**Kick-off memo: static grounding cable set with clamps**

Paint shops and solvent fillers pour flammable liquid from steel drums. Before a drum is opened, it must be tied to earthed building steel, so that static cannot jump as a spark. We will make a short grounding lead with a clamp at each end, 5,000 sets a year.

**Earth end**
- Grips bare or painted flanges and bars 3 to 16 mm thick, without drilling.
- Fitted once with an ordinary wrench, at up to 6.8 N m. Passers-by should not be able to undo it by hand.
- Offers a 1/4-20 UNC thread for a hanger rod.

**Drum end**
- Goes on and off about 20 times a day, with a gloved hand and no tools. Allow 200 N of squeeze or 2 N m of twist.
- Takes rims up to 15 mm thick, with only 15 mm free behind them.

**Whole set**
- Under 1 ohm from end to end, through paint and light rust.
- Buyers' site rules fix the conductor: 8 AWG, green, 600 V insulation.
- Lead length 0.85 to 1.1 m: enough to reach, too short to trail.
- Stays on and stays whole under a 300 N tug.
- A damaged lead can be changed on site with common hand tools.
- Warning text and test date readable from both sides, at least 35 x 35 mm each.
- Under 0.55 kg, as operators carry several.
- Works in damp rooms, with solvent splashes and knocks.

This is a mid-priced product: buyers pay for a grip that lasts, but they compare prices. Threads follow ASME B1.1.

We are a general hardware and electrical fittings maker. We have machining, presswork, plastics moulding, welding and assembly, and we buy from foundries, forges, die casters, platers, and fastener and cable suppliers.

---

## Two ends with opposite duties

The earth end is fitted once, hard, with a wrench. The drum end moves 20 times a day and gets only what a gloved hand can give. Both must break through paint, so contact force and a hard edge matter more than contact area.

Resistance hardly governs the conductor. The required 8 AWG copper gives 0.0172 x 0.96 / 8.4 = 2 milliohms. The 1 ohm will be won or lost at the paint.

| Choice | Option | Result |
|---|---|---|
| Drum end | Spring pliers | The hand must open the spring: 200 N of squeeze at 2:1 leaves about 400 N at the jaw. Loses |
| | Hook with hand screw | 2 N m gives up to 2.5 kN on one point. Chosen |
| Earth end | Copy of the drum hook | 6.8 N m would put 8.5 kN on a hook that yields near 3.8 kN, and its knob invites undoing. Loses |
| | Short clamp with a square-head set screw | Needs a wrench and bears more torque. Chosen |
| Lead ends | Crimped straight into the castings | A damaged lead scraps both clamps. Loses |
| | Two-hole lugs on screws | Changed with a screwdriver, and the palm cannot swing. Chosen |

## Force from a gloved hand

The hand screw is 5/16-24. At a friction of 0.15, thread friction alone gives 2,000 N mm / (3.63 mm x tan 12.5°) = 2.5 kN. Friction at the point lowers this a little. The lead angle is 2.7°, far below the friction angle, so the screw holds itself.

A knob on a 48 mm circle asks for 2 N m / 24 mm = 83 N in total at the wing tips. A 25 mm thumbscrew would ask for 160 N. Three wings leave room for gloved fingers between them, and 19 mm stays open between hub and casting when the clamp is shut.

The screw ends in a hardened 90° point with a 0.6 mm flat. Opposite it, the jaw has three teeth at 6 mm pitch. The valley between the first two lies on the screw's axis, so the point presses the rim between two supports. The crests are rounded for casting, so the point does most of the cutting.

## A hook that springs back

The clear mouth is 18 mm from arm to tooth crests, for the 15 mm rim. Jaw and rib together take 13.5 mm behind the rim, against 15 mm free.

The inside of the bend is the weak section. It is 12 mm thick and 19 mm wide, with a rib 3 mm high and 8 mm wide outside. I estimate 72 MPa per kN there, to be confirmed by test: 180 MPa at 2.5 kN. Nickel-aluminium bronze C95500 yields at 275 MPa.

Common cast brass yields at about 110 MPa. The same margin would need 2.5 times the section modulus, so a wall of about 19 mm. That makes the hook heavier and bulkier, when operators carry several.

Bronze also needs no coating. Zinc on the teeth would soon be scraped off, and rust would follow.

The tail bends 17° away from the drum, so its end stands about 13 mm off the plane of the arm.

## A grip on the building

The set screw is 5/16-18 with a cup point. With thread and cup friction, 6,800 N mm / (0.84 + 0.40 mm) = 5.5 kN. It leans 7°, so tightening draws the flange into the throat. The hard rim of the cup cuts into the steel.

An ordinary wrench can easily pass the 8.5 N m or so at which the casting begins to yield. So a 5/16 in hexagon stands above the square head, on a 4 mm neck that breaks at 5.6 to 6.8 N m. At a shear strength of 370 MPa the neck gives way at π x 4³ x 370 / 12 = 6,200 N mm; the supplier keeps the neck free of the hard case and turns it to suit the steel. Even at 5.6 N m the cup presses with 5,600 / 1.24 = 4.5 kN. The square head stays, for taking the clamp off, and is too big for the 5/16 in wrench.

The lower jaw is hollow, and the flange rests on its two side walls. The cup can pass 1 mm below their tops, so thin stock is gripped too. Each wall is 4 mm thick at the mouth and about 6.5 mm at the back, where the bending is greatest.

The heel of the throat has a 4 mm radius. I estimate 77 MPa per kN there, also to be tested: about 420 MPa at 6.8 N m. Ferritic malleable iron, at about 200 MPa, would yield. The pearlitic grade EN-GJMB-700-2 yields at 530 MPa.

A low pad in the pocket gives the hanger rod about 6 mm of thread.

## Making 5,000 a year

A sand-casting pattern suits this volume. Forging dies would be spread over few parts, and both bodies would still need drilling and tapping.

| Piece | Material | Process | What it asks of the shape |
|---|---|---|---|
| J-clamp body | Bronze C95500 | Sand cast, milled, tapped | Parting on the mid-plane, 2° draft, teeth along the pull |
| Clamp screw | Stainless 420 | Cold headed, thread rolled, turned, hardened | Thread run-out; all forming before hardening |
| Knob | Phenolic (bakelite) | Transfer moulded round the screw | Parting under the wings, 1.5° draft |
| Beam clamp body | Pearlitic malleable iron, zinc plated | Sand cast, drilled, tapped | Jaws and pocket open toward the mouth, so no core |
| Flag label | Adhesive PVC | Printed, die cut, wrapped | One thickness, rounded corners |
| Lead | Copper, green PVC | Cut and stripped | None |
| Set screw, 2 lugs, 4 lug screws, 4 lock washers, twist tie | Steel; tinned copper; soft wire in plastic | Bought | Stock sizes; only the set screw's break-off head is made to order |

The lugs have two holes at 15.9 mm. Each No. 10-32 x 3/8 screw passes the palm and washer and engages 9.5 - 1.9 - 1.2 = 6.4 mm. Both castings are thicker than that at the seat, so no nuts are needed.

## Bench order

1. Cut and strip the lead, and crimp a lug on each end.
2. Mould the knob on the clamp screw.
3. Run the clamp screw into the J-clamp and the set screw into the beam clamp.
4. Screw one lug to the tail, on the knob side, and the other to the beam clamp's back, with lock washers.
5. Measure the resistance from clamp to clamp.
6. Write the test date in both fields of the label, wrap it round the lead, coil the lead twice and tie it.

The label can come late because it wraps round the lead. A closed sleeve that fits the 5.7 mm lead would not pass the 10 mm palms.

## Check against the memo

- **Flange 3 to 16 mm, no drilling:** met for size, as the cup lands wholly on the flange at both limits. A 3 mm flange may bend between the side walls at full torque; to be worked out and tested, and the walls set closer if it does.
- **6.8 N m by wrench:** missed on oiled threads; to be tested, with the breaking torque of the upper head in each lot; I estimate 420 of 530 MPa at a friction of 0.15. On oiled threads, at 0.10, 6,800 / (0.63 + 0.27 mm) = 7.5 kN gives about 580 MPa, so the heel must be thickened before release.
- **Not undone by hand:** met; the square head needs a wrench, as 4.5 kN takes about 3.5 N m to undo, or 530 N at its corners.
- **1/4-20 thread, threads to ASME B1.1:** met.
- **Rim 15 mm, 15 mm free behind:** met, with 18 and 13.5 mm.
- **2 N m by hand, no tools:** to be tested, with the wear of 20 uses a day; I estimate 180 of 275 MPa.
- **Under 1 ohm:** the lead is 2 milliohms; contact through paint is to be tested.
- **8 AWG, green, 600 V:** met, with green 8 AWG MTW wire, rated 600 V.
- **Length 0.85 to 1.1 m:** met, with 958 mm between lugs.
- **300 N tug:** to be tested at the crimps. A sideways tug pulls 84 mm from the screw's axis: 25 N m, where 2.5 kN at a friction of 0.15 holds under 5 N m on the teeth. So the J-clamp will swing round its point, and the lead must leave nearer that axis.
- **Lead changed on site:** met, with a screwdriver on four slotted screws, if the new lead comes with its lugs crimped on.
- **Text 35 x 35 mm:** met for size, with 38.5 x 40 mm flat on each side. The print isn't in the model yet; both sides are to be alike, in 2.5 mm capitals: "Warning: sparks / Fit to drum / before opening / Knob: by hand / Wrench: 5/16 in / Test date", over a blank field. Six lines at 4 mm and a 12 mm field take 36 mm of the 40.
- **Under 0.55 kg:** met, at 457 g.
- **Damp, solvents and knocks:** to be tested. The phenolic knob is brittle and may chip; if it does, it needs an impact grade. Ketones soften PVC, so the jacket and label are the weak pieces, and both need a plastic that withstands them.
- **Price:** not costed.
- **Too much torque:** missed at both ends, and not safe yet. Nothing limits the twist on the knob. By estimate the hook begins to yield at about 3 N m, or 2.25 N m with an oiled thread, which a strong hand may reach. A bent or cracked clamp can lose the earth while liquid is poured. Before release, the hardest twist of a strong gloved hand must be measured, and the hook's bend thickened to bear it, within the 93 g left. The 8 mm arm beside the bend has to be worked out with it. The model still lacks the thicker bend, and the beam clamp's thicker heel, which must share those 93 g. At the earth end, the upper head breaks off at no more than 6.8 N m, and the beam clamp begins to yield at about 8.5 N m, or 6.2 N m if oiled. A wrench put on the square head instead can still overload it, so that head must be reshaped to be turned only outward.

**Weak spots still open**
- The clamp screw has no outward stop and can be wound right out; a stop must be added.
- The fine thread is slow: about 19 turns from fully open to shut. 5/16-18 would take 14; buyers have yet to be asked if 19 will do.

design.py (build123d, millimetres) builds the pieces and their assembly, and ends with product, the parts list, where each made piece names the folder of its shop programs. Its other words: bodies: what moves as one, the first standing still; joins: how the copies of a body hold; joints: a tree, each at 0 in the pose drawn; after: joints that move first; flexible: thin and springy; stops: copies that meet at the end of a range; order: each copy with the way it comes from, and how far; show: about six seconds of the product at work; stands: false if it is held, hung or bolted down; mounted: what a wall, door or bench holds; set: formed after fitting; comes_out: pulls right out; in_place: wound, tied or threaded where it sits; yearly: how many are made in a year; spec: the ratings, loads, sizes and flows of such a product; tools: tool points with their payload; harnesses: wires and cables with their ends, holds and runs, cut to length.

FILE: design.py
"""Static bonding and grounding set: a hand-screw J-clamp and a beam clamp on a 3 ft lead."""
from math import radians, tan

from build123d import *


# Threads, all to ASME B1.1
CLAMP_D, CLAMP_PITCH = 5 / 16 * IN, IN / 24  # 5/16-24 UNF
LUG_SCREW_D, LUG_SCREW_PITCH = 0.19 * IN, IN / 32  # No. 10-32 UNF
SET_D, SET_PITCH = 5 / 16 * IN, IN / 18  # 5/16-18 UNC
ROD_D, ROD_PITCH = IN / 4, IN / 20  # 1/4-20 UNC, for a hanger rod

# Grades that the castings are ordered in
BRONZE = "ASTM B148 C95500, as sand cast, yield 275 MPa at least"
IRON = "EN 1562 EN-GJMB-700-2, pearlitic, yield 530 MPa at least"

# J-clamp body
J_WIDTH, ARM, J_DRAFT, J_EDGE = 19, 8, 2, 1.2
MOUTH, THROAT, THROAT_ARC, JAW_T, JAW_END, JAW_TAPER = 20, 16.5, 152, 8.5, 7.5, 3
BEND_WALL = 12
TEETH, TOOTH_PITCH, TOOTH_H, VALLEY_R, CORNER_R = 3, 6, 2.5, 1, 1.6
KNEE_X, KNEE_R, TAIL_ANGLE, TAIL_L = 29, 40, 17, 43.5
RIB_W, RIB_H = 8, 3
RIB_TOP = 2.2  # the rib runs on over the bend to the boss
BOSS_D, BOSS_FOOT, BOSS_H = 14, 30, 2.8
TAIL_HOLE = 6.5
SEAT_L, SEAT_DEPTH = 30, 0.4  # milled lug seat

# Knob and clamp screw
HUB_D, HUB_H, BAND_D, BAND_H = 18.5, 8, 19.5, 2.5
KNOB_H, KNOB_R, CORE_D, KNOB_DRAFT = 25.4, 24, 19, 1.5
WINGS, WING_ROOT, WING_TIP = 3, 15, 6
DISH_D, DISH_H = 12, 3
HEX_AF = 8.5
HEX_L, GROOVE_D, GROOVE_W, GROOVE_Z = 17, 6.5, 3, 10.5  # a turned groove anchors the hexagon in the knob
SCREW_L, RUN_OUT = 49.5, 1.6
POINT_FLAT = 0.6  # hard 90 degree point

# Beam clamp body and set screw; they take steel up to 3/4 in thick
BASE_L, BASE_W, BEAM_H, NOSE_L, NOSE_W, BEAM_DRAFT, BEAM_EDGE = 31.5, 25.4, 38.5, 32, 20, 1.1, 0.8
JAW_TIP, JAW_ROOT, BEAM_THROAT, THROAT_R, TOE_R, BACK_R = 7.8, 9, 10.8, 10, 3.5, 1.5
HEEL_R = 4  # wide enough for the sand and for the set screw's 5.5 kN
NOSE_T, NOSE_ROOT, NOSE_R = 6.5, 12, 9  # the top runs level, for five full threads
BEAM_WALL, POCKET_DRAFT = 4, 5  # walls as thick as the iron needs to fill, and thicker toward the back
BEAM_BACK, POCKET_TOP, POCKET_R = 7.5, 30.5, 1.6
SCALLOP_R, SCALLOP_DEPTH = 20, 1.7
PAD_R, PAD_END, PAD_H, ROD_X, SET_X, SET_TILT, BACK_HOLE = 12, 20.5, 1.3, 14.5, 21.8, 7, 11
SET_L, SET_AF, SET_HEAD, SET_CORNERS = 1.25 * IN, 9.5, 5, 13.2  # the stock length that closes the jaw
NECK_D, NECK_L, BREAK_AF, BREAK_H = 4, 2, 5 / 16 * IN, 5  # the upper head breaks off before the casting yields
CUP_D, CUP_DEPTH, CUP_RIM, CUP_L = 5.2, 1.5, 5.6, 1.2  # cup point

# Lugs and their screws
TUBE_D, TUBE_BORE, BELL = 6.5, 4.6, 0.4  # stock 8 AWG barrel
LUG_PITCH, LUG_HOLE = 15.9, 5.1  # two No. 10 holes at 5/8 in centres
PALM_END, PALM_NECK, STEP_L, BARREL_L, BARREL_Z, SIGHT_D = 5, 8.5, 4, 12, 4.5, 2
PALM_T, PALM_W = TUBE_D - TUBE_BORE, 10
PALM_L, LUG_MOUTH = PALM_END + LUG_PITCH + PALM_NECK, PALM_NECK + STEP_L + BARREL_L
CRIMP_L, CRIMP_RAMP, CRIMP_AF = 6, 1, 5.2
CRIMP_BORE = 3.2  # the strands packed solid
HEAD_D, HEAD_H, SLOT_W, SLOT_DEPTH, LUG_SCREW_L = 8.7, 3.2, 1.4, 1.9, 3 / 8 * IN  # slotted round head, ASME B18.6.3
WASHER_D, WASHER_BORE, WASHER_T = 8.3, 5, 1.2  # ASME B18.21.1

# Lead, label and tie
LEAD_L = 958  # between the lugs; sold as 3 ft
LEAD_D = 5.7
LABEL_W, LABEL_L, LABEL_T, LABEL_FOLD, LABEL_CORNER, ADHESIVE = 38.5, 45, 0.2, 1.5, 1, 0.05
TIE_W, TIE_T, TIE_WIRE, LOOP_R, TWIST_L, TIE_TAIL = 5.5, 0.4, 0.6, 6, 7, 11
LOOP_FOOT, FOOT_R = (2, -14.5), 3.3  # underside of the loop

ON_FACE = (Align.CENTER, Align.CENTER, Align.MIN)
UNDER_FACE = (Align.CENTER, Align.CENTER, Align.MAX)

# Faces of the castings that take screws: z stands out of the face, x points along the lug's barrel
TAIL = Pos(KNEE_X, 0) * Rot(0, 0, TAIL_ANGLE)
J_SEAT = TAIL * Pos(TAIL_L - TAIL_HOLE, ARM - SEAT_DEPTH) * Rot(-90, 0, 0)
BOSS = Pos(0, ARM + BOSS_H) * Rot(-90, 0, 0)
BEAM_SEAT = Plane((0, BACK_HOLE, 0), x_dir=(0, -1, 0), z_dir=(-1, 0, 0)).location
BEAM_SLOPE = tan(radians(BEAM_DRAFT))
NOSE = Pos(SET_X, BEAM_H - SET_X * BEAM_SLOPE) * Rot(-90, SET_TILT, 0)  # the set screw leans, and draws the flange into the throat
BASE = Pos(ROD_X, ROD_X * BEAM_SLOPE) * Rot(90, 0, 0)
LUG_HOLES = [Pos(0, 0), Pos(-LUG_PITCH, 0)]


def at(place, x=0, y=0, z=0):
    return (place * Pos(x, y, z)).position


def way(place, x=0, y=0, z=0):
    return at(place, x, y, z) - place.position


def drafted(outline, height, angle, edge):
    """An outline drawn up from the parting with draft, its top edge rounded."""
    with BuildPart() as pad:
        extrude(outline, height, dir=(0, 0, 1))
        draft(pad.faces().sort_by(Axis.Z)[1:-1], Plane.XY, angle)
        fillet(pad.faces().sort_by(Axis.Z)[-1].edges(), edge)
    return pad.part


def j_casting():
    """The screw's axis is y, the arm's inner face y = 0, the parting z = 0."""
    outer_r = (ARM + MOUTH + JAW_T) / 2
    inner_x, outer_x = MOUTH / 2 - THROAT, outer_r - THROAT - BEND_WALL
    rib_x = outer_x - (RIB_H - RIB_TOP) / 2
    # The first two teeth stand astride the screw, which closes into the valley between them
    teeth = [((1 - k) * TOOTH_PITCH / 2, -MOUTH + TOOTH_H * (k % 2 == 0)) for k in range(2 * TEETH - 1)]
    knee = (KNEE_X - ARM * tan(radians(TAIL_ANGLE / 2)), ARM)
    with BuildSketch() as hook:
        with BuildLine():
            throat = CenterArc((inner_x, -MOUTH / 2), MOUTH / 2, 90, THROAT_ARC)
            Polyline(throat @ 0, (KNEE_X, 0), at(TAIL, TAIL_L), at(TAIL, TAIL_L, ARM), knee, (outer_x, ARM))
            back = CenterArc((outer_x, ARM - outer_r), outer_r, 90, 180 + JAW_TAPER)
            sole = PolarLine(back @ 1, JAW_END - (back @ 1).X, JAW_TAPER, length_mode=LengthMode.HORIZONTAL)
            Polyline(sole @ 1, (JAW_END, -MOUTH - 1), *teeth, throat @ 1)
        make_face()
        fillet([v for v in hook.vertices() if abs(v.X - KNEE_X) < 2], KNEE_R)
        fillet([v for v in hook.vertices() if v.X > 2 * KNEE_X or v.X > 0 > v.Y + 1 or -MOUTH + 0.1 < v.Y < -1], CORNER_R)
        fillet([hook.vertices().sort_by_distance(valley)[0] for valley in teeth[1::2]], VALLEY_R)
    with BuildSketch() as rib:
        with BuildLine():
            bend = TangentArc((rib_x, ARM + RIB_TOP), (rib_x, -MOUTH - JAW_T - RIB_H), tangent=(-1, 0))
            keel = TangentArc(bend @ 1, sole @ 1 + (-1, 0.5), tangent=(1, 0))
            Polyline(keel @ 1, (0, ARM + RIB_TOP), bend @ 0)
        make_face()
    with BuildPart() as body:
        add(drafted(rib.sketch, RIB_W / 2, J_DRAFT, J_EDGE))
        with BuildSketch(Pos(0, -MOUTH / 2)):
            SlotOverall(2 * THROAT + ARM, MOUTH + ARM)
        extrude(amount=RIB_W, mode=Mode.SUBTRACT)
        add(drafted(hook.sketch, J_WIDTH / 2, J_DRAFT, J_EDGE))
        mirror(about=Plane.XY)
        with BuildSketch(Plane(BOSS).offset(-BOSS_H - J_EDGE)):
            Ellipse(BOSS_FOOT / 2, J_WIDTH / 2 - 0.3)
        with BuildSketch(Plane(BOSS)):
            Circle(BOSS_D / 2)
        loft()
    return body.part


def make_j_clamp_body():
    with BuildPart() as body:
        add(j_casting())
        with Locations(J_SEAT * Pos(TAIL_HOLE, 0)):
            Box(2 * SEAT_L, 2 * J_WIDTH, ARM, align=ON_FACE, mode=Mode.SUBTRACT)
        with Locations(*[J_SEAT * hole for hole in LUG_HOLES]):
            Hole(LUG_SCREW_D / 2, ARM)
        with Locations(BOSS):
            Hole(CLAMP_D / 2, ARM + BOSS_H + 1)
    return body.part


def make_clamp_screw():
    """The knob's face lies on z = 0, the point toward -z."""
    with BuildPart() as screw:
        with BuildSketch():
            RegularPolygon(HEX_AF / 2, 6, major_radius=False)
        extrude(amount=HEX_L)
        with BuildSketch(Plane.XY.offset(GROOVE_Z)):
            Circle(HEX_AF)
            Circle(GROOVE_D / 2, mode=Mode.SUBTRACT)
        extrude(amount=GROOVE_W, mode=Mode.SUBTRACT)
        Cylinder(CLAMP_D / 2, SCREW_L, align=UNDER_FACE)
        chamfer(screw.edges().sort_by(Axis.Z)[0], (CLAMP_D - POINT_FLAT) / 2)
    return screw.part


def knob_moulding():
    """The mould parts under the wings."""
    parting = HUB_H + BAND_H
    with BuildSketch() as star:
        Circle(CORE_D / 2)
        with PolarLocations(0, WINGS):
            Polygon((0, -WING_ROOT / 2), (KNOB_R, -WING_TIP / 2), (KNOB_R, WING_TIP / 2), (0, WING_ROOT / 2), align=None)
        fillet(star.vertices(), 1.2)
    with BuildPart() as knob:
        add(Pos(0, 0, parting) * drafted(star.sketch, KNOB_H - parting, KNOB_DRAFT, 0.6))
        for z, d, h in ((0, HUB_D, HUB_H), (HUB_H, BAND_D, BAND_H)):
            with Locations((0, 0, z)):
                Cone(d / 2, d / 2 + h * tan(radians(KNOB_DRAFT)), h, align=ON_FACE)
        with Locations((0, 0, KNOB_H)):
            Cone(DISH_D / 2 - 1, DISH_D / 2, DISH_H, align=UNDER_FACE, mode=Mode.SUBTRACT)
    return knob.part


def make_knob():
    with BuildPart() as knob:
        add(knob_moulding())
        add(make_clamp_screw(), mode=Mode.SUBTRACT)
    return knob.part


def beam_section(x, y0, y1, inset, corner=0):
    """A section across the beam clamp, whose sides lean in from base to nose."""
    low, high = [(BASE_W - (BASE_W - NOSE_W) * y / BEAM_H) / 2 - inset for y in (y0, y1)]
    with BuildSketch(Plane.YZ.offset(x)) as section:
        Polygon((y0, -low), (y1, -high), (y1, high), (y0, low), align=None)
        if corner:
            fillet(section.vertices(), corner)
    return section.sketch


def beam_hollow(floor, draw):
    """The room between the side walls, from the given floor up to the nose."""
    taper = (NOSE_L - BEAM_BACK) * tan(radians(POCKET_DRAFT))
    with BuildPart() as hollow:
        loft([beam_section(BEAM_BACK, floor, POCKET_TOP, BEAM_WALL + draw + taper, POCKET_R),
              beam_section(NOSE_L, floor - draw, POCKET_TOP + draw, BEAM_WALL + draw, POCKET_R)], ruled=True)
        fillet(hollow.faces().sort_by(Axis.X)[0].edges(), POCKET_R - 0.2)
    return hollow.part


def beam_pocket(draw):
    """A low, round-fronted pad from wall to wall carries the rod thread."""
    floor = BEAM_WALL + 2 * draw
    with BuildPart() as pocket:
        add(beam_hollow(floor, draw))
        split(bisect_by=Plane.XZ.offset(-JAW_ROOT))
        with Locations(Pos(PAD_END - PAD_R, floor) * Rot(-90, 0, 0)):
            Cone(PAD_R + BEAM_WALL, PAD_R - BEAM_WALL, 2 * BEAM_WALL, mode=Mode.SUBTRACT)
        add(beam_hollow(floor + PAD_H, draw))
    return pocket.part


def beam_casting():
    """The back is x = 0 and the base y = 0; jaws and pocket draw toward +x."""
    draw = NOSE_L * BEAM_SLOPE
    heel, arch, chin, toe = (BEAM_THROAT, JAW_ROOT), (BEAM_THROAT, BEAM_H - NOSE_ROOT), (SET_X, BEAM_H - NOSE_T - 0.5), (BASE_L, draw)
    foot, crown = (0, 0), (0, BEAM_H)
    with BuildPart() as body:
        loft([beam_section(0, 0, BEAM_H, 0), beam_section(NOSE_L, 0, BEAM_H, draw)], ruled=True)
        with BuildSketch() as side:
            Polygon(foot, toe, (BASE_L, JAW_TIP), heel, arch, chin, (NOSE_L, BEAM_H - NOSE_T), (NOSE_L, BEAM_H - draw), crown, align=None)
            for corner, radius in ((foot, BACK_R), (toe, TOE_R), (heel, HEEL_R), (arch, THROAT_R), (chin, 2 * THROAT_R), (crown, BACK_R)):
                fillet(side.vertices().sort_by_distance(corner)[0], radius)
        extrude(amount=BASE_W, both=True, mode=Mode.INTERSECT)
        fillet(body.faces().sort_by(Axis.X)[-1].edges().sort_by(SortBy.LENGTH)[:2], NOSE_R)
        fillet(body.edges(), BEAM_EDGE)
        add(beam_pocket(draw), mode=Mode.SUBTRACT)
        with Locations((BASE_L + SCALLOP_R - SCALLOP_DEPTH, 0)):
            Cylinder(SCALLOP_R, 2 * JAW_ROOT, rotation=(90, 0, 0), mode=Mode.SUBTRACT)
    return body.part


def make_beam_clamp_body():
    with BuildPart() as body:
        add(beam_casting())
        with Locations(*[BEAM_SEAT * hole for hole in LUG_HOLES]):
            Hole(LUG_SCREW_D / 2, BEAM_BACK + 1)
        with Locations(NOSE):
            Hole(SET_D / 2, NOSE_ROOT)
        with Locations(BASE):
            Hole(ROD_D / 2, JAW_ROOT)
    return body.part


def make_set_screw():
    r, crown = SET_D / 2, SET_AF / 2 - 0.25
    with BuildPart() as screw:
        with BuildSketch(Plane.XZ):
            Polygon((0, CUP_DEPTH - SET_L), (CUP_D / 2, -SET_L), (CUP_RIM / 2, -SET_L), (r, CUP_L - SET_L), (r, 0), (crown, 0),
                    (SET_CORNERS / 2, 0.5), (SET_CORNERS / 2, SET_HEAD - 0.7), (crown, SET_HEAD), (0, SET_HEAD), align=None)
        revolve()
        Box(SET_AF, SET_AF, 3 * SET_L, mode=Mode.INTERSECT)
        with Locations((0, 0, SET_HEAD)):
            Cylinder(NECK_D / 2, NECK_L, align=ON_FACE)
        with BuildSketch(Plane.XY.offset(SET_HEAD + NECK_L)):
            RegularPolygon(BREAK_AF / 2, 6, major_radius=False)
        extrude(amount=BREAK_H)
    return screw.part


def make_lug():
    """As crimped. The palm lies on z = 0, the inner hole at the origin, the barrel toward +x."""
    crimp = Plane(origin=(LUG_MOUTH - BARREL_L / 2, 0, BARREL_Z))
    flat, ramp, end, bore = CRIMP_L / 2, CRIMP_L / 2 + CRIMP_RAMP, BARREL_L / 2, TUBE_BORE / 2
    with BuildPart() as lug:
        with BuildSketch(Plane.YZ.offset(PALM_NECK)) as palm:
            with Locations((0, PALM_T / 2)):
                SlotOverall(PALM_W, PALM_T)
        extrude(amount=-PALM_L)
        with BuildSketch(Plane.YZ.offset(PALM_NECK + STEP_L)) as barrel:
            with Locations((0, BARREL_Z)):
                Circle(TUBE_D / 2)
        extrude(amount=BARREL_L)
        loft([palm.sketch, barrel.sketch])
        with Locations(*LUG_HOLES):
            Hole(LUG_HOLE / 2)
        with BuildSketch(*[crimp.rotated((60 * k, 0, 0)) for k in range(6)]):
            Polygon((-flat, CRIMP_AF / 2), (flat, CRIMP_AF / 2), (ramp, TUBE_D / 2 + 0.1), (-ramp, TUBE_D / 2 + 0.1), align=None)
        extrude(amount=TUBE_D / 2, both=True, mode=Mode.SUBTRACT)
        with BuildSketch(crimp):
            Polygon((-end, 0), (end, 0), (end, bore + BELL), (end - BELL, bore), (ramp, bore), (flat, CRIMP_BORE / 2),
                    (-flat, CRIMP_BORE / 2), (-ramp, bore), (BELL - end, bore), align=None)
        revolve(axis=Axis(crimp.origin, crimp.x_dir), mode=Mode.SUBTRACT)
        with Locations(crimp * Pos(SIGHT_D / 2 - end, 0) * Rot(0, -50, 0)):
            Cylinder(SIGHT_D / 2, TUBE_D, align=ON_FACE, mode=Mode.SUBTRACT)
    return lug.part


def make_lug_screw():
    with BuildPart() as screw:
        with BuildSketch(Plane.XZ):
            with BuildLine():
                side = Polyline((0, HEAD_H), (0, -LUG_SCREW_L), (LUG_SCREW_D / 2, -LUG_SCREW_L), (LUG_SCREW_D / 2, 0), (HEAD_D / 2, 0))
                TangentArc(side @ 0, side @ 1, tangent=(1, 0))
            make_face()
        revolve()
        with Locations((0, 0, HEAD_H)):
            Box(SLOT_W, HEAD_D, 2 * SLOT_DEPTH, mode=Mode.SUBTRACT)
    return screw.part


def make_lock_washer():
    with BuildPart() as washer:
        Cylinder(WASHER_D / 2, WASHER_T, align=ON_FACE)
        Hole(WASHER_BORE / 2)
        with Locations(Location((WASHER_D / 2, 0, WASHER_T / 2), (30, 0, 0))):
            Box(WASHER_D / 2, 0.3, 4 * WASHER_T, mode=Mode.SUBTRACT)
    return washer.part


def make_label():
    """One strip, wrapped round the lead along x and stuck to itself; the flag lies toward +y."""
    r, fold = (LEAD_D + LABEL_T) / 2, LABEL_FOLD + LABEL_T / 2
    upper = LABEL_T + ADHESIVE - r
    with BuildPart() as label:
        with BuildLine(Plane.YZ) as path:
            Line((LABEL_L, -r), (0, -r))
            CenterArc((0, 0), r, -90, -270)
            FilletPolyline((r, 0), (r, upper), (LABEL_L, upper), radius=fold)
        with BuildSketch(Plane.XZ.offset(-LABEL_L)):
            with Locations((0, -r)):
                Rectangle(LABEL_W, LABEL_T)
        sweep(path=path.wire())
        fillet(label.edges().filter_by(Axis.Z).group_by(Axis.Y)[-1], LABEL_CORNER)
    return label.part


def make_twist_tie():
    """A loop round three strands that lie along z, twisted shut toward -x."""
    twist = Pos(0.5 - LOOP_R, 0) * Rot(0, -58, 0) * Rot(-10, 0, 0)
    with BuildSketch() as loop:
        Circle(LOOP_R)
        with Locations(LOOP_FOOT):
            Circle(FOOT_R)
        make_hull()
    with BuildSketch(twist) as ends:
        SlotOverall(TIE_W, 4 * TIE_WIRE)
    with BuildPart() as tie:
        add(Solid.extrude_linear_with_rotation(ends.sketch.face(), at(twist), way(twist, z=TWIST_L), 200))
        for turn, length in ((Rot(12, 45, 0), TIE_TAIL), (Rot(100, 30, 0), TIE_TAIL / 2)):
            with Locations(twist * Pos(0, 0, TWIST_L - 1) * turn):
                Box(TIE_W / 2, TIE_T, length, align=ON_FACE)
        for thick, wide in ((TIE_T, TIE_W), (TIE_WIRE, TIE_WIRE)):
            with BuildSketch():
                offset(loop.sketch, thick)
            extrude(amount=wide / 2, both=True)
        extrude(loop.sketch, TIE_W, both=True, mode=Mode.SUBTRACT)
    return tie.part


J_CLAMP = Pos(-37.7, 10.3, 21.8) * Rot(0, 0, -3) * Rot(11, 9, 0)
BEAM_CLAMP = Pos(73.8, -28.2, 21) * Rot(3, 6, 179)
POINT_DEPTH, KNOB_TURN, KNOB_SHUT, SET_OUT, SET_TURN = 19.5, -86, -50, 2, 53
KNOB = J_CLAMP * Pos(0, SCREW_L - POINT_DEPTH) * Rot(-90, 0, KNOB_TURN)
SET_SCREW = BEAM_CLAMP * NOSE * Pos(0, 0, SET_OUT) * Rot(0, 0, SET_TURN)
LUGS = [J_CLAMP * J_SEAT, BEAM_CLAMP * BEAM_SEAT]
MOUTHS = [lug * Pos(LUG_MOUTH, 0, BARREL_Z) for lug in LUGS]
WASHERS = [lug * hole * Pos(0, 0, PALM_T) for lug in LUGS for hole in LUG_HOLES]
LOW = LEAD_D / 2 + LABEL_T
LABEL = Pos(-7.5, -63, LOW) * Rot(0, 0, -10)
TIE = Pos(76.2, -6.3, TIE_WIRE + FOOT_R - LOOP_FOOT[1]) * Rot(0, 0, 6) * Rot(90, 0, 0)


def stretch(start, points, end):
    """Points every 6 mm along a stretch of the lead, which runs along x at both its ends."""
    curve = Spline(at(start), *points, at(end), tangents=[way(start, x=1), way(end, x=1)], tangent_scalars=[1, 1])
    count = round(curve.length / 6)
    return [curve @ (k / count) for k in range(count + 1)]


FIRST_TURN = [at(TIE, 1.4, 2.5), (59, 25, 22.5), (25, 52.5, 16.5), (-13.5, 60.5, 5.5), (-46, 41.5, 3.5), (-65, -5.5, 9.7),
              (-56, -42, 10), (-26, -69, 8.5), (13.5, -73.5, 5), (47.5, -61, LOW), (71, -35, LOW)]
SECOND_TURN = [at(TIE, *LOOP_FOOT), (72.5, 24, 3.5), (45, 56, LOW), (-4, 73, LOW), (-47, 61, LOW), (-72, 9, LOW), (-58, -36, LOW)]
LAST_BEND = [(39.5, -55.5, 3.5), (63.5, -33, 4.5), at(TIE, 0.5, -7.3), (72, 24.5, 12.5), (61, 36.8, 13)]
LEAD = stretch(MOUTHS[1], FIRST_TURN + SECOND_TURN, LABEL * Pos(-LABEL_W / 2, 0))
LEAD += stretch(LABEL * Pos(LABEL_W / 2, 0), LAST_BEND, MOUTHS[0] * Rot(0, 0, 180))


def thread(male, d, pitch, start, end):
    return {"male": male, "d": d, "pitch": pitch, "from": start, "to": end}


def lug_threads(seat, wall):
    return [thread(False, LUG_SCREW_D, LUG_SCREW_PITCH, at(seat * hole), at(seat * hole, z=-wall)) for hole in LUG_HOLES]


def put(face, travel, *copies):
    return {"put": copies, "from": way(face, z=1), "travel": travel}


if __name__ == "__main__":
    lug, lug_screw, lock_washer = make_lug(), make_lug_screw(), make_lock_washer()
    assembly = Compound(children=[
        J_CLAMP * make_j_clamp_body(),  # J-clamp body-1
        KNOB * make_clamp_screw(),  # Clamp screw-1
        KNOB * make_knob(),  # Knob-1
        BEAM_CLAMP * make_beam_clamp_body(),  # Beam clamp body-1
        SET_SCREW * make_set_screw(),  # Set screw-1
        *[place * lug for place in LUGS],  # Lug
        *[place * lock_washer for place in WASHERS],  # Lock washer
        *[place * Pos(0, 0, WASHER_T) * lug_screw for place in WASHERS],  # Lug screw
        LABEL * make_label(),  # Label-1
        TIE * make_twist_tie(),  # Twist tie-1
    ])

product = {
    "name": "Static bonding and grounding set",
    "yearly": 5000,
    "pieces": {
        "J-clamp body": {"folder": "j_clamp_body", "material": "bronze CuAl10", "grade": BRONZE, "finish": "brass",
                         "threads": [thread(False, CLAMP_D, CLAMP_PITCH, at(BOSS), [0, 0, 0]), *lug_threads(J_SEAT, ARM - SEAT_DEPTH)]},
        "Clamp screw": {"folder": "clamp_screw", "material": "stainless steel 420", "finish": "stainless steel",
                        "threads": [thread(True, CLAMP_D, CLAMP_PITCH, [0, 0, -RUN_OUT], [0, 0, -SCREW_L])]},
        "Knob": {"folder": "knob", "material": "bakelite", "finish": "black plastic"},
        "Beam clamp body": {"folder": "beam_clamp_body", "material": "malleable iron", "grade": IRON, "finish": "zinc steel",
                            "threads": [thread(False, SET_D, SET_PITCH, at(NOSE), at(NOSE, z=-NOSE_T)),
                                        thread(False, ROD_D, ROD_PITCH, at(BASE), at(BASE, z=-BEAM_WALL - PAD_H)), *lug_threads(BEAM_SEAT, BEAM_BACK)]},
        "Label": {"folder": "label", "material": "PVC", "finish": "#f5dc0a plastic", "flexible": True},
        "Set screw": {"bought": "square-head cup-point set screw 5/16-18 UNC-2A x 1-1/4 for beam clamps, 3/8 head, case hardened, zinc plated, with a 5/16 hexagon above the head that breaks off at 5.6 to 6.8 N m",
                      "material": "case-hardened steel", "finish": "zinc steel", "grams": 15,
                      "threads": [thread(True, SET_D, SET_PITCH, [0, 0, -RUN_OUT], [0, 0, -SET_L])]},
        "Lug": {"bought": "two-hole compression lug 8 AWG, No. 10 holes at 5/8 in, sight hole, UL 486A",
                "material": "copper, tinned", "finish": "tin", "grams": 6.5},
        "Lock washer": {"bought": "spring lock washer No. 10, ASME B18.21.1, 5 x 8.3 x 1.2", "material": "zinc steel", "finish": "zinc steel", "grams": 0.3},
        "Lug screw": {"bought": "slotted round head machine screw No. 10-32 x 3/8, ASME B18.6.3", "material": "zinc steel", "finish": "zinc steel",
                      "grams": 1.8, "threads": [thread(True, LUG_SCREW_D, LUG_SCREW_PITCH, [0, 0, 0], [0, 0, -LUG_SCREW_L])]},
        "Twist tie": {"bought": "twist tie 100 long, soft wire in a plastic strip", "material": "PVC", "finish": "#f5dc0a plastic",
                      "grams": 0.4, "flexible": True},
    },
    "bodies": {"set": ["J-clamp body-1", "Beam clamp body-1"], "hand screw": ["Clamp screw-1", "Knob-1"], "set screw": ["Set screw-1"]},
    "joins": [["Knob-1", "Clamp screw-1", "overmould"]],
    "joints": [
        {"name": "knob", "type": "screw", "on": "set", "moves": "hand screw", "at": at(KNOB), "axis": way(KNOB, z=1),
         "pitch": CLAMP_PITCH, "range": [KNOB_SHUT, 29 * 360], "comes_out": True},
        {"name": "wrench", "type": "screw", "on": "set", "moves": "set screw", "at": at(SET_SCREW), "axis": way(SET_SCREW, z=1),
         "pitch": SET_PITCH, "range": [-270, 22 * 360], "comes_out": True},  # run right in, the cup is 1 past the jaw's rails
    ],
    "stops": [{"joint": "knob", "at": KNOB_SHUT, "between": ["Clamp screw-1", "J-clamp body-1"]}],
    "harnesses": [{
        "name": "Lead",
        "after": "Lug-2",  # both lugs are crimped on at the bench, before they meet the clamps
        "ends": {end: {"on": body, "drawn": lug, "by": "ring M5", "mm2": 8.7, "at": at(mouth), "out": way(mouth, x=1)}
                 for end, body, lug, mouth in zip(("drum", "beam"), ("J-clamp body-1", "Beam clamp body-1"), ("Lug-1", "Lug-2"), MOUTHS)},
        "runs": [{"via": ["beam", LEAD_L, *LEAD[1:-1], "drum"], "dressed": True}],  # coiled by hand, and kept so by the twist tie
        "wires": [["PE", "beam.1", "drum.1", "AWG8 green flex MTW"]],  # it carries static charge only, and no fault current
    }],
    "stands": False,
    "mounted": ["J-clamp body-1", "Beam clamp body-1"],  # in use, on the drum's rim and on the earthed flange
    "spec": {"volts": 600, "amps": 40,  # the wire's ratings; the set works at earth potential
             "grams": 457,  # with the lead
             "mates": [["Beam clamp body-1", "1/4-20"]],
             "swap": {"pull": way(J_CLAMP, x=-1), "grip": "J-clamp body-1", "release": "knob", "live": False, "tools": False},
             "loads": [{"joint": "knob", "newton_metres": 2}, {"joint": "wrench", "newton_metres": 6.8}]},
    "order": [
        {"put": ["Lug-1"]},
        put(LUGS[1], 15, "Lug-2"),
        {"group": "hand screw", "steps": [{"put": ["Clamp screw-1"]}, put(KNOB, 20, "Knob-1")]},
        {"group": "J-clamp", "steps": [{"put": ["J-clamp body-1"]}, put(KNOB, 35, "@hand screw")]},
        {"group": "beam clamp", "steps": [{"put": ["Beam clamp body-1"]}, put(SET_SCREW, 35, "Set screw-1")]},
        put(LUGS[0] * Rot(180, 0, 0), 15, "@J-clamp"),
        put(LUGS[0], 15, "Lock washer-1", "Lock washer-2"),
        put(LUGS[0], 15, "Lug screw-1", "Lug screw-2"),
        put(LUGS[1] * Rot(180, 0, 0), 15, "@beam clamp"),
        put(LUGS[1], 15, "Lock washer-3", "Lock washer-4"),
        put(LUGS[1], 15, "Lug screw-3", "Lug screw-4"),
        {"put": ["Label-1"], "in_place": "wound"},
        {"put": ["Twist tie-1"], "in_place": "tied"},
    ],
    "show": [{"move": {"knob": 17 * 360, "wrench": 14 * 360}, "seconds": 2.5},
             {"move": {"wrench": 0}, "seconds": 1.5}, {"move": {"knob": 0}, "seconds": 2}],
}
